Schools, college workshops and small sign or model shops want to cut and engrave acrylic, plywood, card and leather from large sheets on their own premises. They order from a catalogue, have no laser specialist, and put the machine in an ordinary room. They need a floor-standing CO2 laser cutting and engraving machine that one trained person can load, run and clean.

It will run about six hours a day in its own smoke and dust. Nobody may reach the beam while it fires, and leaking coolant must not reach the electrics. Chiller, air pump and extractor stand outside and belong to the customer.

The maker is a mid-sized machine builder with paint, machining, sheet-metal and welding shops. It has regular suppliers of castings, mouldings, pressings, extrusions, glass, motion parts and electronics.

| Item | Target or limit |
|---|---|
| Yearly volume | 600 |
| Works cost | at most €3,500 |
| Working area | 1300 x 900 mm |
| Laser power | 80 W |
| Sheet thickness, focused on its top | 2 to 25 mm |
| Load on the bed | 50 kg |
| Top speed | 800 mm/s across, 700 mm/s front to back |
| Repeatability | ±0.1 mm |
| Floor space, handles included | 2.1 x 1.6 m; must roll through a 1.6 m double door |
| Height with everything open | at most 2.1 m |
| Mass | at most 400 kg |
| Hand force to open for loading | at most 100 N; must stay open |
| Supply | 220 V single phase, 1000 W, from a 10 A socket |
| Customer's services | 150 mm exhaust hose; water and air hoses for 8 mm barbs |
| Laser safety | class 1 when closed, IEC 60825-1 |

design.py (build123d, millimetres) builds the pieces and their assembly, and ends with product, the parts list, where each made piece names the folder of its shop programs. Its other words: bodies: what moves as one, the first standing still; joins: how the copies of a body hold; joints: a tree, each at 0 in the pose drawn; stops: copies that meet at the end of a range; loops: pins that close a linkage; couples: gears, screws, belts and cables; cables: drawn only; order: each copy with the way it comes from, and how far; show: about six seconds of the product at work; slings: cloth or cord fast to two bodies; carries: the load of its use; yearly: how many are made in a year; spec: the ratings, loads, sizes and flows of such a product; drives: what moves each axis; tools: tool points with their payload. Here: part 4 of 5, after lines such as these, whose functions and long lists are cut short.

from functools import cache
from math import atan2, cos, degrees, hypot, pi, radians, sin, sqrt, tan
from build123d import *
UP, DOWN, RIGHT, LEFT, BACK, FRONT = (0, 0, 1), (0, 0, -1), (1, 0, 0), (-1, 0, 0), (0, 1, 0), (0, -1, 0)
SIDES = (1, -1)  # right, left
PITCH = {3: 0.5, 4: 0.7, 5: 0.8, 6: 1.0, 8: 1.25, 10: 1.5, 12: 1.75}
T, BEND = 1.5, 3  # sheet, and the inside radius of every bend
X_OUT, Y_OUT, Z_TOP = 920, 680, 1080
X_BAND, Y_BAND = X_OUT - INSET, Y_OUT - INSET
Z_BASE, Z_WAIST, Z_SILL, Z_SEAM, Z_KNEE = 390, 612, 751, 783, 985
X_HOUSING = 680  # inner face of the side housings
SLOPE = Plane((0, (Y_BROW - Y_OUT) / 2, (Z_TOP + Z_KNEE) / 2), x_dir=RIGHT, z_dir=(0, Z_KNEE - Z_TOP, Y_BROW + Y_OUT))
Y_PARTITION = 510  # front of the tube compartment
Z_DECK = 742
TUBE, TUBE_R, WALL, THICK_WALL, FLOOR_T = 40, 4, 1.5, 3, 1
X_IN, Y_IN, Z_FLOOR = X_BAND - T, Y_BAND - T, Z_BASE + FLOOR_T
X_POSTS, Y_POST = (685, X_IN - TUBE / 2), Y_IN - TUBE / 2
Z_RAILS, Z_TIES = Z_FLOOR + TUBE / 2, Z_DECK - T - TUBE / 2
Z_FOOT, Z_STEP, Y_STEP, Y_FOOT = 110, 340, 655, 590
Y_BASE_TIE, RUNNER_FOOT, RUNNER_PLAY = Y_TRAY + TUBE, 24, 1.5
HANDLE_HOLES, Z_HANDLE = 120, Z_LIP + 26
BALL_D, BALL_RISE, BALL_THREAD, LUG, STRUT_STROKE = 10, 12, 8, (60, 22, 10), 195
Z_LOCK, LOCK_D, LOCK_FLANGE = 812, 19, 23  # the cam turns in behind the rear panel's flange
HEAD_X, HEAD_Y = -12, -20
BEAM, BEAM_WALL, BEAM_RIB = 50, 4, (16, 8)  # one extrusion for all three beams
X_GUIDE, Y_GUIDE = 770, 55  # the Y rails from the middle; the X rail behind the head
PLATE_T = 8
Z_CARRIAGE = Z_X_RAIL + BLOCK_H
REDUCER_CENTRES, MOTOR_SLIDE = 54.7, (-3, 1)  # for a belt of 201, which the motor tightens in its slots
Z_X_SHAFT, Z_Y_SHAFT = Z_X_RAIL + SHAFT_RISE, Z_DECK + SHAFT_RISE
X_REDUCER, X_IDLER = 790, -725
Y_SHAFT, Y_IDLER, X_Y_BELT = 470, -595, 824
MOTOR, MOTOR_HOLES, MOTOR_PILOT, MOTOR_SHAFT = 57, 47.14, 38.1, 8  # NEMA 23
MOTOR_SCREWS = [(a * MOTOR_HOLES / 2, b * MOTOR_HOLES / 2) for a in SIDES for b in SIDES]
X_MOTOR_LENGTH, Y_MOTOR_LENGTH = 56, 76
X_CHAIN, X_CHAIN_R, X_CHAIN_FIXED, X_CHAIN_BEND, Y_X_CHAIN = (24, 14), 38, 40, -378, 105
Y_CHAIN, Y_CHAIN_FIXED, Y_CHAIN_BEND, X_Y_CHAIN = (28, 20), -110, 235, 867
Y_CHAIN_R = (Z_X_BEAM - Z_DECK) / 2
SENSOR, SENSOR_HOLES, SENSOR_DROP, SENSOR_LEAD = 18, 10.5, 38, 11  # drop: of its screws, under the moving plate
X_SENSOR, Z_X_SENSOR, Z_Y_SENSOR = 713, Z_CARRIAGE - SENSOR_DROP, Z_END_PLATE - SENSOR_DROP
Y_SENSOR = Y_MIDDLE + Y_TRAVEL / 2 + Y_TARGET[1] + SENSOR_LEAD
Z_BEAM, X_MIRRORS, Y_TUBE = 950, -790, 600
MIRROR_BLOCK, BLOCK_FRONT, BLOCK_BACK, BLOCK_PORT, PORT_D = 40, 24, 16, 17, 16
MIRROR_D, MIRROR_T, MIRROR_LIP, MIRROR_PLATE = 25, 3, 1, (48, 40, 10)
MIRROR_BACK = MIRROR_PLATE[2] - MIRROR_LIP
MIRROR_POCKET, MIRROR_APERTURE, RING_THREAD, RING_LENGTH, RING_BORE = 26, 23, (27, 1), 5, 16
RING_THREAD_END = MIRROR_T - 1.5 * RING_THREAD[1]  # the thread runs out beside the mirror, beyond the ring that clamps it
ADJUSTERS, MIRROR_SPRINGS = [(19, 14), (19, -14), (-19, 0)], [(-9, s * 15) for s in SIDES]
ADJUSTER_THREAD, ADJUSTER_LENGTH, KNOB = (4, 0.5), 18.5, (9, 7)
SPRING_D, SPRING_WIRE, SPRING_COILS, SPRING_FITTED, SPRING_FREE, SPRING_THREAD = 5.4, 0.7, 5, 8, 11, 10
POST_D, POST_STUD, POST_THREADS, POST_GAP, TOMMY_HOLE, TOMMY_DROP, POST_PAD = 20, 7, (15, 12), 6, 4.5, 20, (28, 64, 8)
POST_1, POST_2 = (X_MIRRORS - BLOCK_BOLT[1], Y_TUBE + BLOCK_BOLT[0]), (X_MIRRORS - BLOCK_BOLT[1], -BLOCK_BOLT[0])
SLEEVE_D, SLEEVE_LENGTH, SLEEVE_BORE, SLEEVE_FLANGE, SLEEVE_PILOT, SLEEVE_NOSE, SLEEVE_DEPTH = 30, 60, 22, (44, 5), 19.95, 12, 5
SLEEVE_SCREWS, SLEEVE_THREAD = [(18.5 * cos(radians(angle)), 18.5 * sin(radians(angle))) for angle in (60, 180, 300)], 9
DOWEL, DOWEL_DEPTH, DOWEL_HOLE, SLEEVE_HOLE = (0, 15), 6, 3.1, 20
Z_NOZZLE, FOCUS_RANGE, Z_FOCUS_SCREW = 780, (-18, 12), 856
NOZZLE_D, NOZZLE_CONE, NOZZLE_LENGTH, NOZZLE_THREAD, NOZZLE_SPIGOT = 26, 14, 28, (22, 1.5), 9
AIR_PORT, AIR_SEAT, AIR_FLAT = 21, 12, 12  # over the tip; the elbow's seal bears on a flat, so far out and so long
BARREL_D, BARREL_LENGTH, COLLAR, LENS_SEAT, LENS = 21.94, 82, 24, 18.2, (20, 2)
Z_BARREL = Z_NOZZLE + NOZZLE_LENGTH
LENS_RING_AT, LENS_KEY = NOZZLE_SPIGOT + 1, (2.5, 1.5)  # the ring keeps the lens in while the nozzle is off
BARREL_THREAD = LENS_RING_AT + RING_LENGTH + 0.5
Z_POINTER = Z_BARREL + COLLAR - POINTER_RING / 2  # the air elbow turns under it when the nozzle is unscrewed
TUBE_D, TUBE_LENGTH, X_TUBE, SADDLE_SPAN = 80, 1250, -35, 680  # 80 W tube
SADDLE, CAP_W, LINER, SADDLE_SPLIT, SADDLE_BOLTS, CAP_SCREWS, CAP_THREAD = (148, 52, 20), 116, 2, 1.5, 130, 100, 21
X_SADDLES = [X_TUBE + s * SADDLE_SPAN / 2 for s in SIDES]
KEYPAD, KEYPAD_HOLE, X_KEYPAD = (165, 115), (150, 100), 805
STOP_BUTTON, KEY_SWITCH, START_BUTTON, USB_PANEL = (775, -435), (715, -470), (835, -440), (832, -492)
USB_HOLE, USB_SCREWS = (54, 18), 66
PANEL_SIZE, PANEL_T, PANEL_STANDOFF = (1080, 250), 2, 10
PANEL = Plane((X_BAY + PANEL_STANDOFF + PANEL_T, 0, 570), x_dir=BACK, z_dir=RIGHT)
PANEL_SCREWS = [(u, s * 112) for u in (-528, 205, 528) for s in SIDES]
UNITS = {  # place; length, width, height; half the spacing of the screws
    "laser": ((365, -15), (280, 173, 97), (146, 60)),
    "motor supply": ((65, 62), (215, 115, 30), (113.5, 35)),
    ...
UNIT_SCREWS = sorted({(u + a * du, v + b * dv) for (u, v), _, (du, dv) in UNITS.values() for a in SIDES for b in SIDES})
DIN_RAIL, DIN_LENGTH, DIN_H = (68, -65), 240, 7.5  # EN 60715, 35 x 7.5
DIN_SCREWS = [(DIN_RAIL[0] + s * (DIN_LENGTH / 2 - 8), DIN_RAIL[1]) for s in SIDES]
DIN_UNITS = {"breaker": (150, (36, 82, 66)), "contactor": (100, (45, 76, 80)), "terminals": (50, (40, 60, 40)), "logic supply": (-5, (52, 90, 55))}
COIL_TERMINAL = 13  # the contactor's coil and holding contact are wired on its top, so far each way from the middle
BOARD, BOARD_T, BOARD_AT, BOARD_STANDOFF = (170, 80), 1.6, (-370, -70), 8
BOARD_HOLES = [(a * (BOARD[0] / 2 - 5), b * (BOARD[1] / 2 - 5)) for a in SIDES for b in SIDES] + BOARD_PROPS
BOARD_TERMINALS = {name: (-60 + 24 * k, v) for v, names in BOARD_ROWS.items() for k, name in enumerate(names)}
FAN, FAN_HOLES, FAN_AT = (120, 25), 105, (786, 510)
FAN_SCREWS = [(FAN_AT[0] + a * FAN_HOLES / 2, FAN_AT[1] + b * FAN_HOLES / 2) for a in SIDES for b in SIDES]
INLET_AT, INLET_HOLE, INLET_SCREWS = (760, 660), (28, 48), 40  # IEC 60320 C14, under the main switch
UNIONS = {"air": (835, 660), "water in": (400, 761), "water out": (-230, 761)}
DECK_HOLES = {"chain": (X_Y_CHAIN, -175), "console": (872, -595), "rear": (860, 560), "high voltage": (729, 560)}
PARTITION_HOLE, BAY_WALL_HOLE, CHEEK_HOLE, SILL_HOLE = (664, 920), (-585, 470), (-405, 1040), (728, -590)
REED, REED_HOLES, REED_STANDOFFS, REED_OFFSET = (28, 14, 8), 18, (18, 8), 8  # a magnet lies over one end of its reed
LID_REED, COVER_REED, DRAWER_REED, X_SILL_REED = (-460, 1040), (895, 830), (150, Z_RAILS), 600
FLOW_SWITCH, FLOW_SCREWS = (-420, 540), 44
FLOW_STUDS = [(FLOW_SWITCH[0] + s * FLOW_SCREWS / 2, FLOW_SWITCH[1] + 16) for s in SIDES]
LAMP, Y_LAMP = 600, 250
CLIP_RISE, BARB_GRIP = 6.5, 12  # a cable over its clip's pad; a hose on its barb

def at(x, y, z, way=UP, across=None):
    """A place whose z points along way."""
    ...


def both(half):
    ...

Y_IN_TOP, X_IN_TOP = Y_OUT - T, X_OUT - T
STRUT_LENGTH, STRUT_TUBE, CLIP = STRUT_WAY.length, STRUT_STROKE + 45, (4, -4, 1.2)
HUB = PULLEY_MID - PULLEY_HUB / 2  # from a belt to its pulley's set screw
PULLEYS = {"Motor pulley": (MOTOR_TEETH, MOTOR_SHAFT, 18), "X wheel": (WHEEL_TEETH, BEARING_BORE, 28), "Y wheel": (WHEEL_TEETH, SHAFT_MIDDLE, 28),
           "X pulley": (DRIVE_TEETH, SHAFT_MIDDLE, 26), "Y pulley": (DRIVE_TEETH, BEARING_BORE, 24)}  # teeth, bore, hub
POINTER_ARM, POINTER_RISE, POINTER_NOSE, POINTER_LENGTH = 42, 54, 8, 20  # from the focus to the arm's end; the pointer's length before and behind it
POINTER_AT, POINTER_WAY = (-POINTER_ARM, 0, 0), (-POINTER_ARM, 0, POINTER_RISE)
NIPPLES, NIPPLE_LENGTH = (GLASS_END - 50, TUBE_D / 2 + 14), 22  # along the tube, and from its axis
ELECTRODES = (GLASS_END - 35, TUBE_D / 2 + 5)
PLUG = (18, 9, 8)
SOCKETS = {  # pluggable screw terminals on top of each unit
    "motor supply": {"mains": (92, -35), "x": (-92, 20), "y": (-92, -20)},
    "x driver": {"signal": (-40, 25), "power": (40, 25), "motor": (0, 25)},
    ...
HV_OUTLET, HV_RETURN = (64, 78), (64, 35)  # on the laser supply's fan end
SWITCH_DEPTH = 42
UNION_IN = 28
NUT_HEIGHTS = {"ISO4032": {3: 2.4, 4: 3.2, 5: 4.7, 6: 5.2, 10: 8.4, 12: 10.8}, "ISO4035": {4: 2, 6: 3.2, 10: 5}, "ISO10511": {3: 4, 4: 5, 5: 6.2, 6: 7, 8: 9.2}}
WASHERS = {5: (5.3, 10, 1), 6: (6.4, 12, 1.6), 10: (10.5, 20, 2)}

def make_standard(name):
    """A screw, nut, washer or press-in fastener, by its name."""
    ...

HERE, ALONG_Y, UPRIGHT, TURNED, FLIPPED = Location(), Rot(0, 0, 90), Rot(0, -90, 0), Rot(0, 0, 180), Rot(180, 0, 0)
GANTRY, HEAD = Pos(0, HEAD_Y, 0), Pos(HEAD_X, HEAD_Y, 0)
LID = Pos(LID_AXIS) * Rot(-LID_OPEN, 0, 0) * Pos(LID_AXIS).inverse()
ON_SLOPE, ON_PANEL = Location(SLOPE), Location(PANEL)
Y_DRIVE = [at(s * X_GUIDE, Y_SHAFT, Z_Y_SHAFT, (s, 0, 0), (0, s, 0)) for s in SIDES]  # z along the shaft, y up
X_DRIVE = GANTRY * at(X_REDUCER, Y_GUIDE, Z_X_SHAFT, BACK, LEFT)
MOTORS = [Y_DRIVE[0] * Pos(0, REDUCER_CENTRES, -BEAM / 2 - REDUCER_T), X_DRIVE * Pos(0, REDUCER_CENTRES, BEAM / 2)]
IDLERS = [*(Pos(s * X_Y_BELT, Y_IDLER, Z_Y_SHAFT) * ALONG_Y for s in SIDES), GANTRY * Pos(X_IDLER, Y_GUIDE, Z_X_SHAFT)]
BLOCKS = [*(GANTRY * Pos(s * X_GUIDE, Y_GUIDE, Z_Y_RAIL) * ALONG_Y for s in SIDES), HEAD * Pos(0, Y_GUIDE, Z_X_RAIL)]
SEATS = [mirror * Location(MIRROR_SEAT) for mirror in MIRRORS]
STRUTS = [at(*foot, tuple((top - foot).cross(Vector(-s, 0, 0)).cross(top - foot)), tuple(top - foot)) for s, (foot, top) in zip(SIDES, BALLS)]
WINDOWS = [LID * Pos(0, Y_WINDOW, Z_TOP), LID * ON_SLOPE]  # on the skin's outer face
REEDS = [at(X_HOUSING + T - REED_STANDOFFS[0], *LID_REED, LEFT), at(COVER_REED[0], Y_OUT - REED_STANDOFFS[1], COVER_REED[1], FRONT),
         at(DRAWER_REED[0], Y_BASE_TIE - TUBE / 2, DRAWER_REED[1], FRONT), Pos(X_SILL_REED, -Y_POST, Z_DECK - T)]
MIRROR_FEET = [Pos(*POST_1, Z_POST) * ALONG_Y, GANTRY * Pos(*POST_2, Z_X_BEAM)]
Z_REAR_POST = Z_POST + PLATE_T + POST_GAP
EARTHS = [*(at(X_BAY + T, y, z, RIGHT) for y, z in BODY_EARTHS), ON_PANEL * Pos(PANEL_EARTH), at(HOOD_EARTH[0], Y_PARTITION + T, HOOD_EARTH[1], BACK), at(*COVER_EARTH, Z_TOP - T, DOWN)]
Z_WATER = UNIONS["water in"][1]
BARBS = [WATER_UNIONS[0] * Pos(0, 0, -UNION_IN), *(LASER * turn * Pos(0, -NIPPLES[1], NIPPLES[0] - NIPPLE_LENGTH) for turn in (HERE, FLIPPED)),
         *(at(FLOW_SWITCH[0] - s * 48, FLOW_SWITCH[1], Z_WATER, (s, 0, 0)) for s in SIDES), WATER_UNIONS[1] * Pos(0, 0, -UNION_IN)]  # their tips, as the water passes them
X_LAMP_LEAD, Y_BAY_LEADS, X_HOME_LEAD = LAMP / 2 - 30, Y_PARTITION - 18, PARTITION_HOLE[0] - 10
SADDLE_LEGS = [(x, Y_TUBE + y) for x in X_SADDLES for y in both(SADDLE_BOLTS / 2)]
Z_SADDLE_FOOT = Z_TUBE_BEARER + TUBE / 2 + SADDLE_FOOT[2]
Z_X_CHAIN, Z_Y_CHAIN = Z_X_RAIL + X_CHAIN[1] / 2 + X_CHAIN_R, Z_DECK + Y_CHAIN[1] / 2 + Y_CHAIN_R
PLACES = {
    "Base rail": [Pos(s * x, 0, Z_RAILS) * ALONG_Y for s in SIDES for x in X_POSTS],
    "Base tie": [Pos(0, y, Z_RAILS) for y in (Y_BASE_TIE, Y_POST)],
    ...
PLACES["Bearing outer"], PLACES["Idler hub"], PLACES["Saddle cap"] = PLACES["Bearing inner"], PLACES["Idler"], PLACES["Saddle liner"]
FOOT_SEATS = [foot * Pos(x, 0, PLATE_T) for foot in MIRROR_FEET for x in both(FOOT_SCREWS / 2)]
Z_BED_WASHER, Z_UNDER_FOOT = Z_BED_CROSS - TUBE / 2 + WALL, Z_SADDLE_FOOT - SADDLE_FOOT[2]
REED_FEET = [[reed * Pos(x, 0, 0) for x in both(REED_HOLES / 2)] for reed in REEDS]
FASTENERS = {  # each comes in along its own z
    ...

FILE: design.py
    "Foot screw": ("ISO4762 M5x16", [seat * Pos(0, 0, WASHERS[5][2]) for seat in FOOT_SEATS]),
    "Rear post stud": ("ISO4026 M6x25", [MIRROR_FEET[0] * Pos(0, 0, PLATE_T - POST_STUD + 25)]),
    "Rear post nut": ("ISO4035 M6", [Pos(*POST_1, Z_REAR_POST - NUT_HEIGHTS["ISO4035"][6])]),
    "Post stud": ("ISO4026 M6x16", [MIRROR_FEET[1] * Pos(0, 0, PLATE_T - POST_STUD + 16)]),
    "Corner screw": ("ISO4762 M6x50", [Pos(*POST_1, Z_BEAM + MIRROR_BLOCK / 2), GANTRY * Pos(*POST_2, Z_BEAM + MIRROR_BLOCK / 2)]),
    "Adjuster nut": ("ISO4035 M4x0.5", [seat * Pos(x, y, MIRROR_BACK) for seat in SEATS for x, y in ADJUSTERS]),
    "Spring screw": ("ISO4762 M3x30", [seat * Pos(x, y, MIRROR_BACK + SPRING_FITTED) for seat in SEATS for x, y in MIRROR_SPRINGS]),
    "Head dowel": ("ISO2338 3x10", [HEAD * at(*DOWEL, Z_CARRIAGE + PLATE_T + 5, DOWN)]),
    "Sleeve screw": ("ISO4762 M3x20", [HEAD * at(x, y, Z_CARRIAGE - SLEEVE_FLANGE[1], DOWN) for x, y in SLEEVE_SCREWS]),
    "Lens O-ring": ("ORING 17x1.5", [HEAD * Pos(0, 0, Z_BARREL + (LENS_RING_AT + RING_LENGTH + LENS_SEAT - LENS[1]) / 2)]),

    "Pointer set screw": ("ISO4026 M4x5", [HEAD * at(0, -NOZZLE_D / 2 - 5, Z_POINTER, FRONT)]),
    "Saddle washer": ("ISO7089 M6", [Pos(x, y, z) for z in (Z_BEAM - SADDLE_SPLIT, Z_BEAM - SADDLE[1] - 1.6, Z_SADDLE_FOOT, Z_UNDER_FOOT - 1.6) for x, y in SADDLE_LEGS]),
    "Saddle bolt": ("ISO4017 M6x100", [Pos(x, y, Z_BEAM - SADDLE_SPLIT + 1.6) for x, y in SADDLE_LEGS]),
    "Saddle nut": ("ISO4032 M6", [Pos(x, y, z) for z in (Z_BEAM - SADDLE[1] - 1.6 - 5.2, Z_SADDLE_FOOT + 1.6, Z_UNDER_FOOT - 1.6 - 5.2) for x, y in SADDLE_LEGS]),
    "Cap screw": ("ISO4762 M6x70", [Pos(x, Y_TUBE + y, Z_BEAM + SADDLE[1]) for x in X_SADDLES for y in both(CAP_SCREWS / 2)]),
    "Panel standoff": ("STANDOFF M5x10", [ON_PANEL * Pos(u, v, -PANEL_T - PANEL_STANDOFF) for u, v in PANEL_SCREWS]),
    "Panel screw": ("ISO4762 M5x10", [ON_PANEL * Pos(u, v, 0) for u, v in PANEL_SCREWS]),
    "Plate clinch nut": ("CLINCH M4", [ON_PANEL * at(u, v, -PANEL_T, DOWN) for u, v in UNIT_SCREWS + DIN_SCREWS]),
    "Unit screw": ("ISO4762 M4x6", [ON_PANEL * Pos(u, v, 2) for u, v in UNIT_SCREWS]),
    "DIN rail screw": ("ISO7380 M4x6", [ON_PANEL * Pos(u, v, 1) for u, v in DIN_SCREWS]),
    "Board standoff": ("STANDOFF M3x8", [ON_PANEL * Pos(*BOARD_AT) * Pos(u, v, -PANEL_T) for u, v in BOARD_HOLES]),
    "Board screw": ("ISO7380 M3x6", [ON_PANEL * Pos(*BOARD_AT) * Pos(u, v, BOARD_STANDOFF - PANEL_T + BOARD_T) for u, v in BOARD_HOLES]),
    "Earth stud": ("STUD M5x16", [face * Pos(0, 0, -t) for face, t in zip(EARTHS, (T, T, PANEL_T, T, T))]),
    "Earth washer": ("ISO7089 M5", EARTHS),
    "Earth nut": ("ISO10511 M5", [face * Pos(0, 0, WASHERS[5][2]) for face in EARTHS]),
    "Fan screw": ("ISO7380 M4x35", [at(x, Y_BAND, z, BACK) for x, z in FAN_SCREWS]),
    "Fan nut": ("ISO10511 M4", [at(x, Y_IN - FAN[1], z, FRONT) for x, z in FAN_SCREWS]),
    "Inlet screw": ("ISO7380 M3x10", [at(INLET_AT[0] + x, Y_OUT + 3, INLET_AT[1], BACK) for x in both(INLET_SCREWS / 2)]),
    "Inlet nut": ("ISO4032 M3", [at(INLET_AT[0] + x, Y_IN_TOP, INLET_AT[1], FRONT) for x in both(INLET_SCREWS / 2)]),
    "USB screw": ("ISO7380 M3x8", [Pos(USB_PANEL[0] + x, USB_PANEL[1], Z_TOP + 2) for x in both(USB_SCREWS / 2)]),
    "USB nut": ("ISO10511 M3", [at(USB_PANEL[0] + x, USB_PANEL[1], Z_TOP - T, DOWN) for x in both(USB_SCREWS / 2)]),
    "Lid reed standoff": (f"STANDOFF M3x{REED_STANDOFFS[0]}", [foot * Pos(0, 0, -REED_STANDOFFS[0]) for foot in REED_FEET[0]]),
    "Cover reed standoff": (f"STANDOFF M3x{REED_STANDOFFS[1]}", [foot * Pos(0, 0, -REED_STANDOFFS[1]) for foot in REED_FEET[1]]),
    "Reed screw": ("ISO7380 M3x12", [foot * Pos(0, 0, REED[2]) for foot in REED_FEET[0] + REED_FEET[1] + REED_FEET[3]]),
    "Drawer reed screw": ("TAPPING 2.9x13", [foot * Pos(0, 0, REED[2]) for foot in REED_FEET[2]]),
    "Flow switch stud": ("STUD M3x8", [Pos(x, y, Z_DECK - T) for x, y in FLOW_STUDS]),
    "Flow switch nut": ("ISO4032 M3", [Pos(x, y, Z_DECK + 3) for x, y in FLOW_STUDS]),
    "Lamp stud": ("STUD M4x10", [at(x, Y_LAMP, Z_TOP, DOWN) for x in both(LAMP / 2 + 8)]),
    "Lamp nut": ("ISO4032 M4", [at(x, Y_LAMP, Z_TOP - T - 2, DOWN) for x in both(LAMP / 2 + 8)]),
}
PLACES.update({name: places for name, (_, places) in FASTENERS.items()})


def each(name, piece=None):
    """The copies of a piece; a fastener needs only its name."""
    return [place * (piece or make_standard(FASTENERS[name][0])) for place in PLACES[name]]


def copies(name, share=0, shares=1):
    """The names of a piece's copies, or of one of their equal shares."""
    count = len(PLACES.get(name, [HERE])) // shares
    return [f"{name}-{share * count + k + 1}" for k in range(count)]


def all_of(*names):
    return [copy for name in names for copy in copies(name)]


def share_of(share, shares, *names):
    return [copy for name in names for copy in copies(name, share, shares)]


# ---------------------------------------------------------------- cables and hoses

def cable(d, finish, *legs):
    """legs: a body and its corner points. Corners are rounded to 3.3 diameters, or to a point's fourth figure."""
    corners = [(body, Vector(tuple(p)[:3]), (tuple(p)[3:] or (3.3 * d,))[0]) for body, *points in legs for p in points]
    ways = [(b[1] - a[1]).normalized() for a, b in zip(corners, corners[1:])]
    through = [(corners[0][0], corners[0][1], ways[0])]
    for (body, corner, radius), before, after in zip(corners[1:], ways, ways[1:]):
        setback = radius * tan(radians(before.get_angle(after)) / 2)
        for point, way in ((corner - before * setback, before), (corner + after * setback, after)):
            if (point - through[-1][1]).length > 1:
                through.append((body, point, way))
    through.append((corners[-1][0], corners[-1][1], ways[-1]))
    return {"d": d, "finish": finish, "through": [[body, [round(n, 2) for n in point], [round(n, 4) for n in way]] for body, point, way in through]}


def socket(unit, name):
    (u, v), size, _ = UNITS[unit]
    du, dv = SOCKETS[unit][name]
    return PANEL.from_local_coords((u + du, v + dv, size[2] + PLUG[2]))


def pole(unit, end, side=1):
    """A DIN rail unit's upper (1) or lower (-1) terminal; the contactor's poles 1, 2 and 3 lie at sides -1, 0 and 1."""
    u, (width, length, height) = DIN_UNITS[unit]
    return PANEL.from_local_coords((u + side * width / 4, DIN_RAIL[1] + end * (length / 2 - 7), DIN_H + 0.7 * height))


def coil(end):
    """The contactor's upper (1) or lower (-1) control terminals: A1 and 13, A2 and 14."""
    u, (width, _, height) = DIN_UNITS["contactor"]
    return PANEL.from_local_coords((u + width / 4, DIN_RAIL[1] + end * COIL_TERMINAL, DIN_H + height))


def terminal(name):
    u, v = BOARD_TERMINALS[name]
    return PANEL.from_local_coords((BOARD_AT[0] + u, BOARD_AT[1] + v, BOARD_STANDOFF - PANEL_T + BOARD_T))


def out_to(x, point):
    """From a terminal straight out toward the bay's cover."""
    return [point, (x, point.Y, point.Z)]


def jumper(d, finish, x, a, b):
    return cable(d, finish, ("frame", *out_to(x, a), *out_to(x, b)[::-1]))


def up_through(hole, dx, dy, point, z):
    """From a terminal to a grommet of the right deck, and up to z."""
    x, y = DECK_HOLES[hole][0] + dx, DECK_HOLES[hole][1] + dy
    return [*out_to(x, point), (x, y, Z_TIES - 20), (x, y, z)]


def y_chain(dx, lead):
    """The frame's leg of a cable through the Y chain, up to the second corner of its bend."""
    x, bend = X_Y_CHAIN + dx, Y_CHAIN_BEND + Y_CHAIN_R
    return ("frame", *lead, (x, bend, Z_Y_CHAIN - Y_CHAIN_R, Y_CHAIN_R), (x, bend, Z_Y_CHAIN + Y_CHAIN_R, Y_CHAIN_R))


def x_chain(dx, dy):
    """From the mouth of the Y chain, over the end of the beam, along the tray and round the X chain."""
    x, y, bend, low = X_Y_CHAIN + dx, HEAD_Y + Y_X_CHAIN + dy, X_CHAIN_BEND - X_CHAIN_R, Z_X_CHAIN - X_CHAIN_R
    return ("gantry", (x, HEAD_Y + 20, Z_Y_CHAIN + Y_CHAIN_R), (x, HEAD_Y + 20, low), (x, y, low), (bend, y, low, X_CHAIN_R), (bend, y, Z_X_CHAIN + X_CHAIN_R, X_CHAIN_R))


def console(dy, point, *rest, top=1020):
    """Up the inside of the right housing, clear of the gantry."""
    y = DECK_HOLES["console"][1] + dy
    return ("frame", *up_through("console", 0, dy, point, Z_SEAM - 5), (X_RISER, y, Z_SEAM + 40), (X_RISER, y, top), *rest)


def bridge(a, b):
    """Between the terminals of two switches."""
    a, b = Vector(*a, Z_RUN), Vector(*b, Z_RUN)
    rim = (b - a).normalized() * 10
    return cable(4, RED, ("frame", a + rim, b - rim))


def on_barb(k):
    return (BARBS[k] * Pos(0, 0, BARB_GRIP)).position


def rear(dy, point, z, *rest):
    """Into the tube compartment."""
    return ("frame", *up_through("rear", 0, dy, point, z), *rest)


def forward(dx, dz, dy, z):
    """Along the tube compartment and through the partition's grommet."""
    x, y = PARTITION_HOLE[0] + dx, DECK_HOLES["rear"][1] + dy
    return [(x, y, z), (x, y, PARTITION_HOLE[1] + dz)]


Z_LOW_RUN, Z_Y_RUN, Z_X_RUN = Z_Y_CHAIN - Y_CHAIN_R, Z_Y_CHAIN + Y_CHAIN_R, Z_X_CHAIN + X_CHAIN_R
X_RISER, Z_RUN, Z_CEILING, Z_ON_DECK, Z_ON_RAILS = X_OUT - 16, Z_TOP - SWITCH_DEPTH + 8, Z_TOP - T - CLIP_RISE, Z_DECK + CLIP_RISE, Z_RAILS + TUBE / 2 + 2.2
LID_REED_END, COVER_REED_EDGE, DRAWER_REED_EDGE, SILL_REED_END = ((reed * Pos(x * REED[0] / 2, y * REED[1] / 2, REED[2] / 2)).position for reed, x, y in zip(REEDS, (1, 0, 0, 1), (0, -1, 1, 0)))
HV_END = UNITS["laser"][0][0] + UNITS["laser"][1][0] / 2 + 8
HV_PLUS, HV_MINUS = (PANEL.from_local_coords((HV_END, UNITS["laser"][0][1] + v, w)) for v, w in (HV_OUTLET, HV_RETURN))
ANODE, CATHODE = ((X_TUBE + s * ELECTRODES[0], Y_TUBE + ELECTRODES[1]) for s in SIDES)
KEYPAD_SOCKET = SLOPE.from_local_coords((X_KEYPAD + KEYPAD_HOLE[0] / 2 - 0.2, 10, -12))
X_MOTOR_SOCKET = (X_REDUCER + MOTOR / 2 + 6, HEAD_Y + Y_GUIDE + BEAM / 2 - X_MOTOR_LENGTH + 5, Z_X_SHAFT + REDUCER_CENTRES)
Y_MOTOR_SOCKET = (PARTITION_HOLE[0], Y_SHAFT, Z_Y_SHAFT + REDUCER_CENTRES + MOTOR / 2 + 6)
X_HOME, Y_HOME = (X_SENSOR, HEAD_Y + Y_GUIDE - BEAM / 2 - SENSOR / 2), (X_GUIDE - BEAM / 2 - SENSOR / 2, Y_SENSOR)
POINTER_TOP = Vector(HEAD_X, HEAD_Y, Z_POINTER) + Vector(POINTER_AT) + Vector(POINTER_WAY).normalized() * POINTER_LENGTH
POINTER_BEND, Z_POINTER_LEAD = POINTER_TOP + Vector(POINTER_WAY).normalized() * 8, Z_FOCUS_SCREW + 22
Y_UNION, Y_WATER = Y_OUT - UNION_IN + BARB_GRIP, FLOW_SWITCH[1]
INLET = Vector(INLET_AT[0], Y_OUT - 22, INLET_AT[1])
EARTH, BOND, PLATE_STUD, HOOD_STUD, COVER_STUD = ((stud * Pos(0, 0, 16)).position for stud in PLACES["Earth stud"])
BLACK, GREY, RED, GREEN, HOSE = "black rubber", "grey rubber", "red rubber", "green rubber", "white plastic"

MAINS_CABLES = [
    cable(6, BLACK, ("frame", INLET, INLET - (0, 60, 0), (845, 560, INLET.Z), *out_to(845, pole("breaker", 1))[::-1])),
    cable(3, GREEN, ("frame", INLET - (8, 0, 0), (INLET.X - 8, EARTH.Y, INLET.Z), (INLET.X - 8, EARTH.Y, EARTH.Z), EARTH)),
    jumper(3, GREEN, 830, BOND, PLATE_STUD),
    cable(3, GREEN, ("frame", *up_through("rear", 7, 0, BOND, 820), HOOD_STUD + (137, -4, -170), HOOD_STUD + (137, -4, 0), HOOD_STUD + (2.5, -4, 0))),
    cable(3, GREEN, ("frame", HOOD_STUD, HOOD_STUD + (0, 25, 0), HOOD_STUD + (0, 25, -60)), ("tube cover", COVER_STUD - (0, 0, 84), COVER_STUD)),
    jumper(5, BLACK, 824, pole("breaker", -1), socket("filter", "line")),
    jumper(5, BLACK, 815, socket("filter", "load"), pole("terminals", -1, -1)),
    jumper(4, BLACK, 800, pole("terminals", -1), pole("logic supply", -1)),
    jumper(5, BLACK, 812, pole("terminals", 1, -1), pole("contactor", 1, -1)),
    jumper(5, BLACK, 850, pole("contactor", -1, -1), socket("laser", "mains")),
    jumper(5, BLACK, 836, pole("contactor", -1, -1), socket("motor supply", "mains")),
]
STOP_CABLES = [
    jumper(4, RED, 820, pole("logic supply", 1), coil(-1)),
    cable(4, RED, console(9, coil(1), (X_RISER, STOP_BUTTON[1] + 28, Z_RUN), (STOP_BUTTON[0], STOP_BUTTON[1] + 28, Z_RUN), (STOP_BUTTON[0], STOP_BUTTON[1] + 10, Z_RUN))),
    bridge(STOP_BUTTON, KEY_SWITCH),
    bridge(STOP_BUTTON, START_BUTTON),
]
DRIVE_CABLES = [
    jumper(4, RED, 775, socket("motor supply", "x"), socket("x driver", "power")),
    jumper(4, RED, 781, socket("motor supply", "y"), socket("y driver", "power")),
    jumper(4, GREY, 778, socket("controller", "x"), socket("x driver", "signal")),
    jumper(4, GREY, 785, socket("controller", "y"), socket("y driver", "signal")),
    cable(6, BLACK, y_chain(-2, up_through("chain", -2, 0, socket("x driver", "motor"), Z_LOW_RUN)),
          ("gantry", (X_Y_CHAIN - 2, X_MOTOR_SOCKET[1], Z_Y_RUN), (X_Y_CHAIN - 2, *X_MOTOR_SOCKET[1:]), X_MOTOR_SOCKET)),
    cable(6, BLACK, rear(-10, socket("y driver", "motor"), 800, *forward(0, 0, -10, 800), (*Y_MOTOR_SOCKET[:2], PARTITION_HOLE[1]), Y_MOTOR_SOCKET)),
]
CONTROL_CABLES = [
    jumper(4, RED, 809, pole("logic supply", 1, -1), pole("contactor", 1)),
    jumper(4, RED, 830, pole("contactor", -1), socket("controller", "power")),
    jumper(4, RED, 857, pole("contactor", -1), terminal("supply")),
    jumper(4, GREY, 842, socket("controller", "laser"), socket("laser", "control")),
    jumper(4, GREY, 848, terminal("protect"), socket("laser", "protect")),
    cable(4, GREY, console(-7, socket("controller", "keypad"), KEYPAD_SOCKET, top=KEYPAD_SOCKET.Z)),
    cable(4, GREY, console(-2, socket("controller", "usb"), (X_RISER, USB_PANEL[1], Z_TOP - 14), (USB_PANEL[0] + USB_HOLE[0] / 2 - 0.3, USB_PANEL[1], Z_TOP - 14))),
    cable(4, BLACK, y_chain(3.5, up_through("chain", 3.5, 0, socket("controller", "x home"), Z_LOW_RUN)),
          ("gantry", (X_Y_CHAIN + 3.5, HEAD_Y - 8, Z_Y_RUN), (X_SENSOR, HEAD_Y - 8, Z_Y_RUN), (*X_HOME, Z_Y_RUN), (*X_HOME, Z_X_SENSOR - 9))),
    cable(4, BLACK, rear(-4, socket("controller", "y home"), 790, *forward(-10, -4, -4, 790), (X_HOME_LEAD, Y_BAY_LEADS, PARTITION_HOLE[1] - 4),
                         (X_HOME_LEAD, Y_BAY_LEADS, Z_ON_DECK), (X_HOME_LEAD, Y_SENSOR + 40, Z_ON_DECK), (*Y_HOME, Z_ON_DECK), (*Y_HOME, Z_Y_SENSOR - 9))),
    cable(4, BLACK, ("frame", *out_to(838, terminal("fan")), (838, 600, FAN_AT[1] + 40), (838, Y_IN - FAN[1], FAN_AT[1] + 40))),
    cable(4, GREY, rear(1, terminal("lamp"), 810, *forward(8, 6, 1, 810), (PARTITION_HOLE[0] + 8, Y_BAY_LEADS, PARTITION_HOLE[1] + 6),
                        (PARTITION_HOLE[0] + 8, Y_BAY_LEADS, Z_CEILING), (X_LAMP_LEAD, Y_BAY_LEADS, Z_CEILING), (X_LAMP_LEAD, Y_LAMP + 12, Z_CEILING))),
    cable(4, RED, y_chain(8.5, up_through("chain", 8.5, 0, terminal("pointer"), Z_LOW_RUN)), x_chain(8.5, 4),
          ("head", (HEAD_X + 52, HEAD_Y + Y_X_CHAIN + 4, Z_X_RUN), (HEAD_X + 52, HEAD_Y - 10, Z_X_RUN), (HEAD_X + 52, HEAD_Y - 10, Z_POINTER_LEAD), (HEAD_X, HEAD_Y - 22, Z_POINTER_LEAD)),
          ("barrel", (POINTER_BEND.X, HEAD_Y, Z_POINTER_LEAD), POINTER_BEND, POINTER_TOP)),
]
INTERLOCK_CABLES = [
    cable(4, GREY, console(4, terminal("lid"), (X_RISER, CHEEK_HOLE[0], Z_CEILING), (X_HOUSING + 35, CHEEK_HOLE[0], Z_CEILING), (X_HOUSING + 35, *CHEEK_HOLE),
                           (LID_REED_END.X, *CHEEK_HOLE), LID_REED_END)),
    cable(4, GREY, rear(11, terminal("cover"), 798, (COVER_REED_EDGE.X, COVER_REED_EDGE.Y, 798), COVER_REED_EDGE)),
    cable(4, GREY, ("frame", *out_to(770, terminal("drawer")), (770, *BAY_WALL_HOLE), (X_POSTS[0], *BAY_WALL_HOLE), (X_POSTS[0], BAY_WALL_HOLE[0] + 50, Z_ON_RAILS), (X_POSTS[0], Y_BASE_TIE, Z_ON_RAILS),
                    (DRAWER_REED[0] + 30, Y_BASE_TIE, Z_ON_RAILS), (DRAWER_REED_EDGE.X, DRAWER_REED_EDGE.Y, Z_ON_RAILS + 6), DRAWER_REED_EDGE)),
    cable(4, GREY, ("frame", *out_to(764, terminal("sill")), (764, SILL_HOLE[1], terminal("sill").Z), (*SILL_HOLE, Z_WAIST), (*SILL_HOLE, Z_DECK + 22),
                    (SILL_HOLE[0], -Y_POST, Z_DECK + 22), (X_HOUSING, -Y_POST, SILL_REED_END.Z), SILL_REED_END)),
    jumper(4, GREY, 772, terminal("controller"), socket("controller", "guards")),
    cable(4, GREY, rear(6, terminal("flow"), 780, (820, 525, 795), (FLOW_SWITCH[0], Y_WATER, 795), (*FLOW_SWITCH, Z_DECK + 30))),
]
TUBE_CABLES = [
    cable(6, RED, ("frame", HV_PLUS, (HV_PLUS.X, 562, HV_PLUS.Z), (734, 562, 670), (734, 562, 775), (690, ANODE[1], 805), (*ANODE, 805), (*ANODE, Z_BEAM - 1.5))),
    cable(3, BLACK, ("frame", HV_MINUS, (HV_MINUS.X, 553, HV_MINUS.Z), (723, 553, 660), (723, 553, 765), (660, 630, 792), (*CATHODE, 792), (*CATHODE, Z_BEAM - 1.5))),
]
HOSES = [
    cable(10, HOSE, ("frame", on_barb(0), (UNIONS["water in"][0], Y_WATER - 5, Z_WATER), (UNIONS["water in"][0], Y_WATER - 5, Z_BEAM - NIPPLES[1]),
                     (UNIONS["water in"][0] + 40, Y_TUBE, Z_BEAM - NIPPLES[1]), on_barb(1))),
    cable(10, HOSE, ("frame", on_barb(2), (-515, Y_TUBE, Z_BEAM + NIPPLES[1]), (-515, Y_WATER - 8, Z_BEAM + NIPPLES[1]),
                     (-515, Y_WATER, Z_WATER), on_barb(3))),
    cable(10, HOSE, ("frame", on_barb(4), (UNIONS["water out"][0], Y_WATER, Z_WATER), on_barb(5))),
    cable(6, BLACK, y_chain(-8.5, [(UNIONS["air"][0], Y_UNION, UNIONS["air"][1]), (UNIONS["air"][0], 600, UNIONS["air"][1]), (X_Y_CHAIN + 15, 540, UNIONS["air"][1]),
                                   (X_Y_CHAIN - 8.5, DECK_HOLES["chain"][1], UNIONS["air"][1]), (X_Y_CHAIN - 8.5, DECK_HOLES["chain"][1], Z_LOW_RUN)]), x_chain(-8.5, -3),
          ("head", (HEAD_X + 44, HEAD_Y + Y_X_CHAIN - 3, Z_X_RUN), (HEAD_X + 44, HEAD_Y, Z_X_RUN)),
          ("barrel", (HEAD_X + AIR_SEAT + 11, HEAD_Y, Z_FOCUS_SCREW), (HEAD_X + AIR_SEAT + 11, HEAD_Y, Z_NOZZLE + AIR_PORT + 18))),
]


# ---------------------------------------------------------------- order of assembly

def put(names, way=UP, travel=60):
    return [{"put": [names] if isinstance(names, str) else list(names), "from": [round(n, 4) for n in way], "travel": travel}]


def led(names, *path):
    return [{"put": [names] if isinstance(names, str) else list(names), "path": [list(move) for move in path]}]


def wound(names):
    return [{"put": list(names), "in_place": "wound"}]


def axis_of(place, local=UP):
    return tuple(round(n, 4) + 0 for n in (place * Pos(local)).position - place.position)


def fit(names, travel=25):
    """Copies that come in along their own z (against it, if travel is negative), in a step for each direction."""
    ways = {}
    for copy in copies(names) if isinstance(names, str) else names:
        name, number = copy.rsplit("-", 1)
        ways.setdefault(axis_of(PLACES[name][int(number) - 1], UP if travel > 0 else DOWN), []).append(copy)
    return [step for way, some in ways.items() for step in put(some, way, abs(travel))]


def group(name, *steps):
    return [{"group": name, "steps": [step for some in steps for step in some]}]


def pedestal(k):
    def own(*names):
        return share_of(k, 2, *names)
    right, left = own("Pedestal side")
    return group(f"pedestal {k + 1}", put(own("Pedestal belly")), put(own("Castor plate"), UP, 300),
                 group(right, put(right), put(own("Pedestal bar"), DOWN, 300)), put("@" + right, RIGHT, 250), put(left, LEFT, 100),
                 *(put(pair, DOWN, 20) for pair in zip(own("Castor"), own("Castor wheel"))),
                 *(step for foot, nut in zip(own("Levelling foot"), own("Foot nut"))
                   for step in (group(foot, put(foot), put(nut, UP, 50)), put("@" + foot, DOWN, 40))))


def rail_block(k):
    def own(*names):
        return share_of(k, 3, *names)
    way = axis_of(BLOCKS[k], RIGHT)
    return group(f"block {k + 1}", put(own("Rail block")), put(own("Block wiper")[0], way), put(own("Block wiper")[1], [-n for n in way]), fit(own("Wiper screw")))


def motor(k, axis):
    way = axis_of(MOTORS[k])
    return group(f"{axis} motor unit", put([f"{axis} motor-1", f"{axis} rotor-1"]), put(copies("Motor pulley", k, 2), way, 30), fit(copies("Motor set screw", k, 2), 12))


def spindle(k, shaft, pulley, screw):
    """A reducer's shaft with its middle pulley and both bearings."""
    way = axis_of((*Y_DRIVE, X_DRIVE)[k])
    bearings = list(zip(copies("Bearing inner", k, 3), copies("Bearing outer", k, 3)))
    return group(f"spindle {k + 1}", put(shaft), *([put(pulley, way, 100), fit([screw], 15)] if pulley else []), put(bearings[0], [-n for n in way], 45), put(bearings[1], way, 45))


def idler(k):
    def own(*names):
        return share_of(k, 3, *names)
    way = axis_of(IDLERS[k], RIGHT)
    return (group(f"fork {k + 1}", put(own("Idler fork")), fit(own("Tension screw"), 60), fit(own("Fork nut")), fit(own("Tension nut")),
                  put(own("Idler hub", "Idler"), way, 40), fit(own("Idler axle"), 45), fit(own("Idler nut")))
            + group(f"idler {k + 1}", put(own("Idler bracket")), put(f"@fork {k + 1}", way, 20), fit(own("Draw nut"))))


def buffers(*shares):
    """Those of the right (0), left (1) and X beam (2)."""
    return [step for name, travel in (("Buffer post", 25), ("Buffer", 25), ("Buffer washer", 25), ("Buffer screw", 35))
            for step in fit([copy for k in shares for copy in copies(name, k, 3)], travel)]


def mirror_foot(k):
    return put(copies("Mirror foot", k, 2)) + fit(copies("Foot washer", k, 2)) + fit(copies("Foot screw", k, 2))


def saddle(k):
    """Each bolt carries three nuts and four washers: one pair holds the saddle, the other the foot."""
    def layer(name, n):
        return copies(name, 2 * n + k, len(PLACES[name]) // 2)
    return (group(f"saddle {k + 1}", put(copies("Saddle", k, 2)), fit(layer("Saddle washer", 0)), fit(copies("Saddle bolt", k, 2), 105),
                  fit(layer("Saddle washer", 1), -55), fit(layer("Saddle nut", 0), -55), fit(layer("Saddle nut", 1), -35))
            + fit(layer("Saddle washer", 2)) + put(f"@saddle {k + 1}") + fit(layer("Saddle washer", 3), -20) + fit(layer("Saddle nut", 2), -20))


def earth(k):
    return fit([f"Earth washer-{k}"]) + fit([f"Earth nut-{k}"])


def mirror_mount(k, corner):
    def own(*names):
        return share_of(k, 3, *names)
    return (group(f"mirror {k + 1}", put(own("Mirror plate")), fit(own("Mirror")), fit(own("Mirror ring")),
                  *(step for screw, nut in zip(own("Adjuster"), own("Adjuster nut"))
                    for step in (group(screw, put(screw), fit([nut], -25)), put("@" + screw, axis_of(SEATS[k]), 25))))
            + group(f"mount {k + 1}", put(corner), put(f"@mirror {k + 1}", axis_of(SEATS[k]), 30), fit(own("Mirror spring")), fit(own("Spring screw"), 35)))


LID_OUT, LID_IN, LID_FRONT = axis_of(LID), axis_of(LID, DOWN), axis_of(LID, FRONT)
SLOPE_OUT, SLOPE_IN = axis_of(WINDOWS[1]), axis_of(WINDOWS[1], DOWN)
PANEL_UNITS = all_of("Laser supply", "Motor supply", "Stepper driver", "Controller", "Mains filter")
RAIL_UNITS = all_of("Breaker", "Contactor", "Terminal block", "Logic supply")
ORDER = [
    # the weldments
    pedestal(0), pedestal(1),
    group("bay wall", put("Right bay wall-1"), fit("Panel standoff", -15), fit(copies("Earth stud")[:2], -20)),
    group("back deck", put("Back deck-1"), fit("Flow switch stud", -15), fit("Pillow clinch nut", 8)),
    group("rear panel", put("Rear panel-1"), fit("Exhaust clinch nut", 8)),
    group("exhaust", put("Exhaust cover-1"), put("Exhaust spigot-1", BACK)),
    *(group(f"side {k + 1}", put(copies("Side panel", k, 2)), fit(copies("Bay clinch nut", k, 2), 8), fit(copies("Seam clinch nut", k, 2), 8)) for k in (0, 1)),
    *(group(f"skirt {k + 1}", put(copies("Side skirt", k, 2)), fit(copies("Skirt clinch nut", k, 2), 8)) for k in (0, 1)),
    group("body", put("Floor-1"), put(copies("Base rail")), put(all_of("Base tie", "Front tie")), put(copies("Drawer rail")), put(copies("Drawer runner")), put(copies("Floor bar")), put(copies("Post")),
          put(copies("Bed bearer"), UP, 100), fit("Weld nut"), put("@bay wall", UP, 350), put("Left bay wall-1", UP, 350),
          put("Hopper front-1", UP, 240), put("Hopper back-1", UP, 260), put(copies("Hopper side"), UP, 260), put(copies("Top tie")), put(copies("Rail bearer")),
          put(all_of("Right deck", "Left deck")), put("@back deck"), put(copies("Bearer stub")), put("Tube bearer-1"), put(all_of("Post pad", "Saddle foot")),
          put("@skirt 1", RIGHT), put("@skirt 2", LEFT), put("@side 1", RIGHT), put("@side 2", LEFT), put("Front panel-1", FRONT), put("@rear panel", BACK), put("Dam-1", FRONT, 200)),
    *(group(f"{hand} wall", put(f"{hand} housing side-1"), fit(copies("Hatch clinch nut", k, 2), 8)) for k, hand in enumerate(("Right", "Left"))),
    *(group(f"{hand} cheek", put(f"{hand} cheek-1"), fit(standoffs, -25), put(copies("Lid ledge", k, 2), (-s, 0, 0)), fit(copies("Strut pad", k, 2)), fit(copies("Strut boss", k, 2)))
      for k, (s, hand, standoffs) in enumerate(zip(SIDES, ("Right", "Left"), ("Lid reed standoff", [])))),
    *(group(f"{hand} housing", put(f"{hand} housing-1"), fit(standoffs, -15), put(f"@{hand} wall", (s, 0, 0)), put(f"@{hand} cheek", (-s, 0, 0)))
      for s, hand, standoffs in zip(SIDES, ("Right", "Left"), ("Cover reed standoff", []))),
    group("partition", put("Partition-1"), fit(["Earth stud-4"], -20)),
    group("top", put("Hood top-1"), put(copies("Hood nut plate"), DOWN), fit("Lamp stud", -15)),
    group("hood", put("@top"), put("@partition", DOWN), put("@Right housing", RIGHT, 260), put("@Left housing", LEFT, 260),
          put("Lamp-1", DOWN), fit("Lamp nut"), put(all_of("Keypad", "Keypad display"), tuple(SLOPE.z_dir), 30), put("Notice plate-1", tuple(SLOPE.z_dir)),
          put(all_of("Stop switch", "Stop mushroom")), put(all_of("Key switch", "Start button")), fit("Switch nut", 50), put("USB panel-1"), fit("USB screw"), fit("USB nut"),
          put(copies("Reed switch")[:1], LEFT), put(copies("Reed switch")[1:2], FRONT), fit(copies("Reed screw")[:4]), fit(["Grommet-5", "Small grommet-2"], 10), fit(copies("Pad", 0, 2), -10),
          earth(4), fit(copies("Cable clip")[:3])),
    group("lid", put("Lid skin-1"), put("Lid hinge bar-1", LID_IN, 40), led("Lid handle bar-1", Vector(LID_FRONT) * -40), put(copies("Lid top rail"), LID_IN, 40),
          put(copies("Lid lip rail"), [-n for n in LID_FRONT], 40), put("Lid slope rail-1", RIGHT), put("Lid slope rail-2", LEFT), put("Lid crossbar-1", LID_IN, 40),
          put(copies("Hinge spacer"), LID_IN, 30), put(copies("Strut lug") + copies("Hinge nut plate", 0, 2), LID_IN),
          put("Main pane-1", LID_IN, 40), put("Front pane-1", SLOPE_IN, 40),
          put(copies("Window strip", 0, 2) + copies("Window end strip"), LID_IN, 30), put(copies("Window strip", 1, 2), SLOPE_IN, 30),
          fit("Window screw"), fit("Window nut", 15), put("Handle-1", LID_FRONT), fit(copies("Handle screw")[:2], 35), fit(["Magnet-1"]), fit(copies("Ball stud", 1, 2), 15),
          *(put(pair, LID_OUT) for pair in zip(copies("Hinge", 0, 2), copies("Hinge flap", 0, 2))), fit("Lid hinge screw", 35)),
    group("tube cover", put("Tube cover-1"), fit(["Earth stud-5"], -20), put(copies("Hinge nut plate", 1, 2), DOWN, 20), earth(5),
          put(all_of("Lock", "Lock plug"), BACK), put("Lock nut-1", FRONT), put("Lock cam-1", FRONT), fit("Cam screw"), fit(["Magnet-2"]), fit(copies("Handle")[1:]), fit(copies("Handle screw")[2:]),
          *(put(pair) for pair in zip(copies("Hinge", 1, 2), copies("Hinge flap", 1, 2))), fit(copies("Hinge screw", 2, 3))),
    group("bed", put(copies("Bed cross tube")), put(copies("Bed side")), put(copies("Comb"))),
    group("drawer", put("Drawer tray-1"), put("Drawer front-1", FRONT), put("Drawer pull-1", FRONT), fit(["Magnet-3"])),
    group("sill", put("Sill-1"), fit("Sill peg", -15), fit("Latch stud", -15), fit("Sill latch", -30), fit("Latch nut"), fit(["Magnet-4"])),
    # the bench work
    motor(0, "Y"), motor(1, "X"), rail_block(0), rail_block(1), rail_block(2),
    spindle(0, "Y shaft-1", "Y wheel-1", "Wheel set screw-1"), spindle(1, "Y shaft-2", None, None), spindle(2, "X shaft-1", "X pulley-1", "Pulley set screw-3"),
    idler(0), idler(1), idler(2),
    mirror_mount(0, "Corner block-1"), mirror_mount(1, "Corner block-2"), mirror_mount(2, "Head block-1"),
    group("right guide", put("Y beam-1"), fit(copies("Reducer dowel", 0, 3), 60), put("Y motor plate-1", LEFT), put("@spindle 1", RIGHT, 90), put("@Y motor unit", LEFT), fit(copies("Motor screw", 0, 2)), wound(["Reducer belt-1"]),
          fit(["Wave washer-1"], -40), put("Y bearing plate-1", RIGHT), fit(copies("Reducer bolt", 0, 3), 90), fit(copies("Reducer nut", 0, 3)),
          put("Y pulley-1", RIGHT), fit(["Pulley set screw-1"]), put("Home switch-1", LEFT), fit(copies("Home switch screw", 0, 2), 30)),
    group("left guide", put("Y beam-2"), fit(copies("Reducer dowel", 1, 3), 60), put("Y bearing plate-2", RIGHT), fit(["Wave washer-2"]), put("@spindle 2", LEFT, 90), put("Y outer plate-1", LEFT),
          fit(copies("Reducer bolt", 1, 3), 90), fit(copies("Reducer nut", 1, 3)), put("Y pulley-2", LEFT), fit(["Pulley set screw-2"])),
    group("cross shaft", put("Cross shaft-1"), put(all_of("Pillow block", "Pillow insert"), RIGHT, 730), fit("Pillow set screw"),
          put("Coupling-1", RIGHT), put("Coupling-2", LEFT), fit(["Coupling screw-1", "Coupling screw-4"])),
    *(group(f"{hand} end", put(f"{hand} end plate-1"), put(copies("Belt block", k, 2), DOWN), put(copies("Belt clamp", k, 3), DOWN), fit(copies("Y clamp screw", k, 2), 35), target)
      for k, (hand, target) in enumerate((("Right", fit(["Home target-1"]) + fit(["Target nut-1"])), ("Left", [])))),
    group("barrel", put("Lens barrel-1"), put("Lens-1", DOWN, 20), put("Lens O-ring-1", DOWN, 20), put("Lens ring-1", DOWN, 20), put("Pointer-1", DOWN, 60), fit("Pointer set screw"),
          put("Nozzle-1", DOWN, 20), put("Air elbow-1", RIGHT, 20)),
    group("head", put("@mount 3"), fit("Head dowel"), put("Carriage-1", DOWN, 20), put("Lens sleeve-1", DOWN, 30), fit("Sleeve screw", 80), put("@barrel", DOWN), put("Focus screw-1", LEFT, 20),
          put("Chain bracket-1"), fit("Chain bracket screw"), fit(["Home target-2"]), fit(["Target nut-2"])),
    group("gantry", put("X beam-1"), fit(copies("Reducer dowel", 2, 3), 60), put("X rail-1"), fit("X rail screw"), put("@block 3", LEFT, 750), buffers(2),
          put("X motor plate-1", BACK), put("@X motor unit", FRONT), fit(copies("Motor screw", 1, 2)), put("@spindle 3", FRONT, 90), fit(["Wave washer-3"], -25), put("X bearing plate-1", FRONT),
          fit(copies("Reducer bolt", 2, 3), 90), fit(copies("Reducer nut", 2, 3)), put("X wheel-1", BACK), fit(["Wheel set screw-2"]), wound(["Reducer belt-2"]),
          put("Chain tray-1", BACK), fit("Tray screw"), put("Home switch-2", FRONT), fit(copies("Home switch screw", 1, 2), 30), put("Warning sign-1", FRONT),
          put("@head", UP, 150), fit(copies("Block screw", 2, 3))),
    group("electrics", put("Electrical plate-1"), fit("Board standoff", -15), fit(["Earth stud-3"], -20), fit("Plate clinch nut", 8), put(PANEL_UNITS, RIGHT), fit("Unit screw"),
          put("DIN rail-1", RIGHT), fit("DIN rail screw"), put(RAIL_UNITS, RIGHT, 20), put("Interlock board-1", RIGHT), fit("Board screw"), earth(3)),
    # the machine
    put(["@pedestal 1"]), put(["@pedestal 2"]), put("@body"), put("Rating plate-1", FRONT), fit("Bracket rivet nut"), fit(["Cable clip-4"]),
    *(led(copies(name, k, 2), (0, 0, 80), (s * 250, 0, 0)) for name in ("Pedestal washer", "Pedestal bolt") for k, s in enumerate(SIDES)),
    fit(copies("Grommet")[:4] + ["Small grommet-1", "Small grommet-3"], 10), fit(copies("Pad", 1, 2), -10),
    put("Reed switch-3", FRONT), fit("Drawer reed screw"), put("Reed switch-4"), fit(copies("Reed screw")[4:]), put("@exhaust", BACK), fit("Exhaust screw"),
    led("Fan-1", (0, -125, 0), (220, 0, 0)), fit("Fan screw", 40), fit("Fan nut"), put("Mains inlet-1", BACK), fit("Inlet screw"), fit("Inlet nut"),
    put(all_of("Air union", "Hose union"), BACK, 40), fit("Union nut", 35),
    fit("Bed stud"), fit("Bed lock nut", 40), fit("Bed nut", 30), put("@bed", UP, 120), fit("Bed washer", 90), fit("Bed clamp nut", 90), put(copies("Blade")),
    put("Riser-1"), put("@right guide", UP, 150), fit(copies("Y beam washer", 0, 2), 45), fit(copies("Y beam screw", 0, 2), 55),
    led("@cross shaft", (-25, 0, 0), (0, -80, 0), (0, 0, 100)), led("@left guide", (-25, 0, 0), (0, 0, 150)),
    fit(copies("Y beam washer", 1, 2), 45), fit(copies("Y beam screw", 1, 2), 55), fit(["Coupling screw-2", "Coupling screw-3"]), fit("Pillow washer"), fit("Pillow bolt", 50), put(copies("Y rail")), fit("Y rail screw"),
    *(led(f"@block {k + 1}", (0, -660, 0), (0, 0, 60)) for k in (0, 1)), buffers(0, 1),
    put(["@idler 1"], UP, 80), put(["@idler 2"], UP, 80), fit("Y bracket screw"),
    put("@Right end", UP, 100), put("@Left end", UP, 100), fit(copies("Block screw")[:8]), wound(copies("Y belt")), mirror_foot(1), fit("Post stud"), put("Gantry mirror post-1"),
    put("@gantry", UP, 200), fit("X beam screw", 60), put("@idler 3", UP, 80), fit("X bracket screw"), wound(["X belt-1"]),
    led("Belt clamp-3", (0, 0, 5), (-80, 0, 0), (0, -60, 0)), fit("X clamp screw", 18),
    put("@mount 2"), fit(["Corner screw-2"], 55), put("Y chain-1", RIGHT, 30), put("X chain-1", UP, 100), fit("Chain screw"), fit("Head chain screw"), fit("Chain nut", 10),
    put("@drawer", FRONT, 930), put("@sill"),
    led("Flow switch-1", (0, 0, 15), (-120, 0, 0), (0, 0, 200)), fit("Flow switch nut"),
    saddle(0), saddle(1),
    group("tube", put(all_of("Laser tube", "Tube mirror cell")), wound(copies("Saddle liner")), put("Anode boot-1", BACK, 30)), put("@tube", UP, 120),

    *(led(clip, Vector(axis_of(barb)) * -40, (0, Y_PARTITION + 25 - (barb * Pos(0, 0, -34)).position.Y, 0), (0, 0, 350)) for clip, barb in zip(copies("Hose clip"), BARBS)),
    put(copies("Saddle cap")), fit("Cap screw", 75), mirror_foot(0), fit("Rear post stud"), fit("Rear post nut"), put("Rear mirror post-1"), put("@mount 1"), fit(["Corner screw-1"], 55),
    put("@hood", UP, 350), fit("Seam screw"), fit(copies("Ball stud", 0, 2), 15),
    put("@lid", UP, 100), fit(copies("Hinge screw", 0, 3)),
    *(put(share_of(k, 2, "Gas spring", "Gas spring rod"), axis_of(strut), 20) for k, strut in enumerate(STRUTS)),
    *(led(clip, Vector(axis_of(place)) * 20, (-place.position.X / 25, 0, 0), (0, -900, 0)) for clip, place in zip(copies("Socket clip"), PLACES["Socket clip"])),
    led("@tube cover", (0, 0, 25), (0, 120, 0)), fit(copies("Hinge screw", 1, 3)),
    *(led(part, (30, 0, 0), (0, -80, 0), (220, 0, 0)) for part in copies("Earth washer")[:2] + copies("Earth nut")[:2]), put("@electrics", RIGHT, 230), fit("Panel screw"),
    *(put(share_of(k, 2, "Bay cover", "Hatch cover"), (s, 0, 0)) for k, s in enumerate(SIDES)), fit("Bay screw"), fit("Hatch screw"),
]


# ---------------------------------------------------------------- pieces and joins

WHITE, BLUE, DARK, ANODISED = "#cfd1cf paint", "#33659f paint", "#1d1e20 paint", "#1b1c1e anodised aluminium"
SHEET, STEEL, ALLOY, EXTRUDED = "steel DC01", "mild steel S235", "aluminium 6061-T6", "aluminium 6063-T6"


def thread(d, start, end, male=False, pitch=None):
    return {"male": male, "d": d, "pitch": pitch or PITCH[d], "from": list(start), "to": list(end)}


def axial(d, z0, z1, male=False, pitch=None, points=((0, 0),)):
    return [thread(d, (x, y, z0), (x, y, z1), male, pitch) for x, y in points]


def made(material, finish, *names):
    return {name: {"folder": name.lower().replace(" ", "_"), "material": material, "finish": finish} for name in names}


def bought(name, material, finish, grams=None, threads=None, **more):
    return {"bought": name, "material": material, "finish": finish, **({"grams": grams} if grams else {}), **({"threads": threads} if threads else {}), **more}


def pulley(name, grams):
    teeth, bore, hub = PULLEYS[name]
    return bought(f"timing pulley HTD 3M, {teeth} teeth, 15 wide, bore {bore}", ALLOY, "aluminium", grams, [thread(4, (bore / 2, 0, HUB), (hub / 2, 0, HUB))])


MADE = {
    **made(STEEL, WHITE, "Base rail", "Base tie", "Front tie", "Drawer rail", "Post", "Top tie", "Rail bearer", "Bed bearer", "Bearer stub", "Tube bearer",
           "Exhaust spigot", "Castor plate", "Strut boss", "Strut pad", "Post pad", "Bed side", "Bed cross tube", "Saddle foot", "Floor bar", "Pedestal bar"),
    **made(SHEET, WHITE, "Floor", "Front panel", "Rear panel", "Side skirt", "Side panel", "Bay cover", "Left deck", "Right deck", "Back deck", "Left bay wall", "Right bay wall",
           "Hopper front", "Hopper side", "Hopper back", "Pedestal belly", "Pedestal side", "Left housing", "Right housing", "Left housing side", "Right housing side",
           "Hatch cover", "Left cheek", "Right cheek", "Lid ledge", "Hood top", "Partition", "Comb", "Drawer runner", "Dam", "Exhaust cover"),
    **made(SHEET, BLUE, "Tube cover", "Lid skin", "Window strip", "Window end strip", "Sill", "Drawer tray", "Drawer front"),
    **made(STEEL, BLUE, "Lid top rail", "Lid slope rail", "Lid lip rail", "Lid hinge bar", "Lid handle bar", "Lid crossbar", "Strut lug", "Hinge nut plate", "Hinge spacer"),
    **made(STEEL, "blackened steel", "Idler fork", "Idler bracket"),
    **made(SHEET, DARK, "Chain tray", "Chain bracket"),
    **made("acrylic", "clear", "Main pane", "Front pane"),
    **made(EXTRUDED, ANODISED, "Blade", "Y beam", "X beam"),
    **made(ALLOY, ANODISED, "Right end plate", "Left end plate", "Carriage", "Belt clamp", "Belt block", "X motor plate", "X bearing plate",
           "Y motor plate", "Y bearing plate", "Y outer plate", "Corner block", "Head block", "Mirror plate", "Mirror ring", "Rear mirror post", "Gantry mirror post",
           "Lens sleeve", "Lens barrel", "Lens ring", "Nozzle", "Riser", "Mirror foot"),
    **made("steel C45", "blackened steel", "X shaft", "Y shaft"),
    **made("steel C45", "steel", "Cross shaft"),
    **made("brass C360", "brass", "Adjuster"),
    **made("stainless steel 304", "stainless steel", "Mirror spring"),
    **made("acetal (POM)", "white plastic", "Saddle", "Saddle cap"),
    **made("galvanised steel DX51D", "zinc steel", "Electrical plate"),
    **made("FR4", "green plastic", "Interlock board"),
}
MADE["Focus screw"], MADE["Hood nut plate"] = dict(MADE["Adjuster"]), {**MADE["Hinge nut plate"], "finish": WHITE}
FINE = ADJUSTER_THREAD[1]
for name, threads in {
    "Mirror plate": axial(4, -MIRROR_LIP, MIRROR_BACK, False, FINE, ADJUSTERS) + axial(RING_THREAD[0], RING_THREAD_END, MIRROR_BACK, False, RING_THREAD[1]),
    "Mirror ring": axial(RING_THREAD[0], 0, RING_LENGTH, True, RING_THREAD[1]),
    "Adjuster": axial(4, 2, ADJUSTER_LENGTH - 1, True, FINE),
    "Focus screw": axial(4, 2, ADJUSTER_LENGTH - 1, True, FINE),
    "Lens sleeve": [thread(4, (-SLEEVE_BORE / 2, 0, Z_FOCUS_SCREW - Z_CARRIAGE), (-SLEEVE_D / 2, 0, Z_FOCUS_SCREW - Z_CARRIAGE), False, FINE)],
    "Lens ring": axial(NOZZLE_THREAD[0], 0, RING_LENGTH, True, NOZZLE_THREAD[1]),
    "Lens barrel": axial(NOZZLE_THREAD[0], 0, BARREL_THREAD, False, NOZZLE_THREAD[1]),
    "Nozzle": axial(NOZZLE_THREAD[0], NOZZLE_LENGTH + 3, NOZZLE_LENGTH + NOZZLE_SPIGOT, True, NOZZLE_THREAD[1]),
}.items():
    MADE[name]["threads"] = threads

CASTOR, HINGE_NAME, CAM_LOCK = "swivel castor 80 mm, 150 kg, M12 stem", "butt hinge 80 x 54", "cam lock 19 mm with key"
GAS = f"gas spring 250 N, damped both ways, {STRUT_LENGTH:.0f} long, stroke {STRUT_STROKE}, with ball sockets"
Y_STEPPER, X_STEPPER = "stepper motor NEMA 23, 57 x 76, 2.0 N m, 4 A, tapped flange", "stepper motor NEMA 23, 57 x 56, 1.2 N m, 3 A, tapped flange"
RAIL_BLOCK, IDLER, GLASS = "linear guide block HGH15CA, preload ZA", "idler pulley HTD 3M, 24 teeth, on two ball bearings", "CO2 laser tube 80 W, 80 x 1250, water-cooled"
SEALED, PILLOW_NAME = "sealed ball bearing 6001-2RS, 12 x 28 x 8", "pillow block KP001 with sealed ball bearing, bore 12"
KEYS, STOP = "keypad with display 24 V 2 W", "emergency stop switch 22 mm, 2 NC, 24 V 6 A"
MOTOR_THREADS = axial(4, 0, -8, points=MOTOR_SCREWS)
BOUGHT = {
    "Castor": bought(CASTOR, STEEL, "zinc steel", 420, axial(12, 0, 15, True)),
    "Castor wheel": bought(CASTOR, "PA6", "white plastic", 130),
    "Levelling foot": bought("levelling foot M12 x 125, pad 60", STEEL, "zinc steel", 260, axial(12, 26, Z_FOOT + 30, True)),
    "Weld nut": bought("weld nut DIN 929 M10", STEEL, "steel", 11, axial(10, 0, 8)),
    "Y beam washer": bought("hardened washer DIN 6340 M6, 17 x 3", "steel C45", "blackened steel", 4.6),
    "Bracket rivet nut": bought("rivet nut M5, small head, for a 7 hole", STEEL, "zinc steel", 2, axial(5, -13, -7)),
    "Hinge": bought(HINGE_NAME, "stainless steel 304", "stainless steel", 60),
    "Hinge flap": bought(HINGE_NAME, "stainless steel 304", "stainless steel", 50),
    "Handle": bought("bridge handle 120, M6 inserts", "PA6-GF30", "black plastic", 60, axial(6, 0, 12, points=[(x, 0) for x in both(HANDLE_HOLES / 2)])),
    "Ball stud": bought("ball stud DIN 71803, ball 10, M8", "steel C45", "zinc steel", 12, axial(8, 0, -BALL_THREAD, True)),
    "Gas spring": bought(GAS, STEEL, "black paint", 170),
    "Gas spring rod": bought(GAS, "steel C45", "chrome", 95),
    "Socket clip": bought("safety clip DIN 71805", "spring steel", "zinc steel", 0.2),
    "Lock": bought(CAM_LOCK, "zinc", "chrome", 35, axial(LOCK_D, 0, -24, True, 1)),
    "Lock plug": bought(CAM_LOCK, "zinc", "chrome", 15, axial(4, -28.3, -20.3)),
    "Lock nut": bought("lock nut M19 x 1", STEEL, "zinc steel", 4, axial(LOCK_D, 0, 3, False, 1)),
    "Lock cam": bought("straight cam 42 for a cam lock", STEEL, "zinc steel", 18),
    "Sill latch": bought("flush slide latch 48 x 28", "ABS", "#cfcdc6 plastic", 20),
    "Drawer pull": bought("snap-in recessed pull 104 x 42", "ABS", "#d8d8d4 plastic", 22),
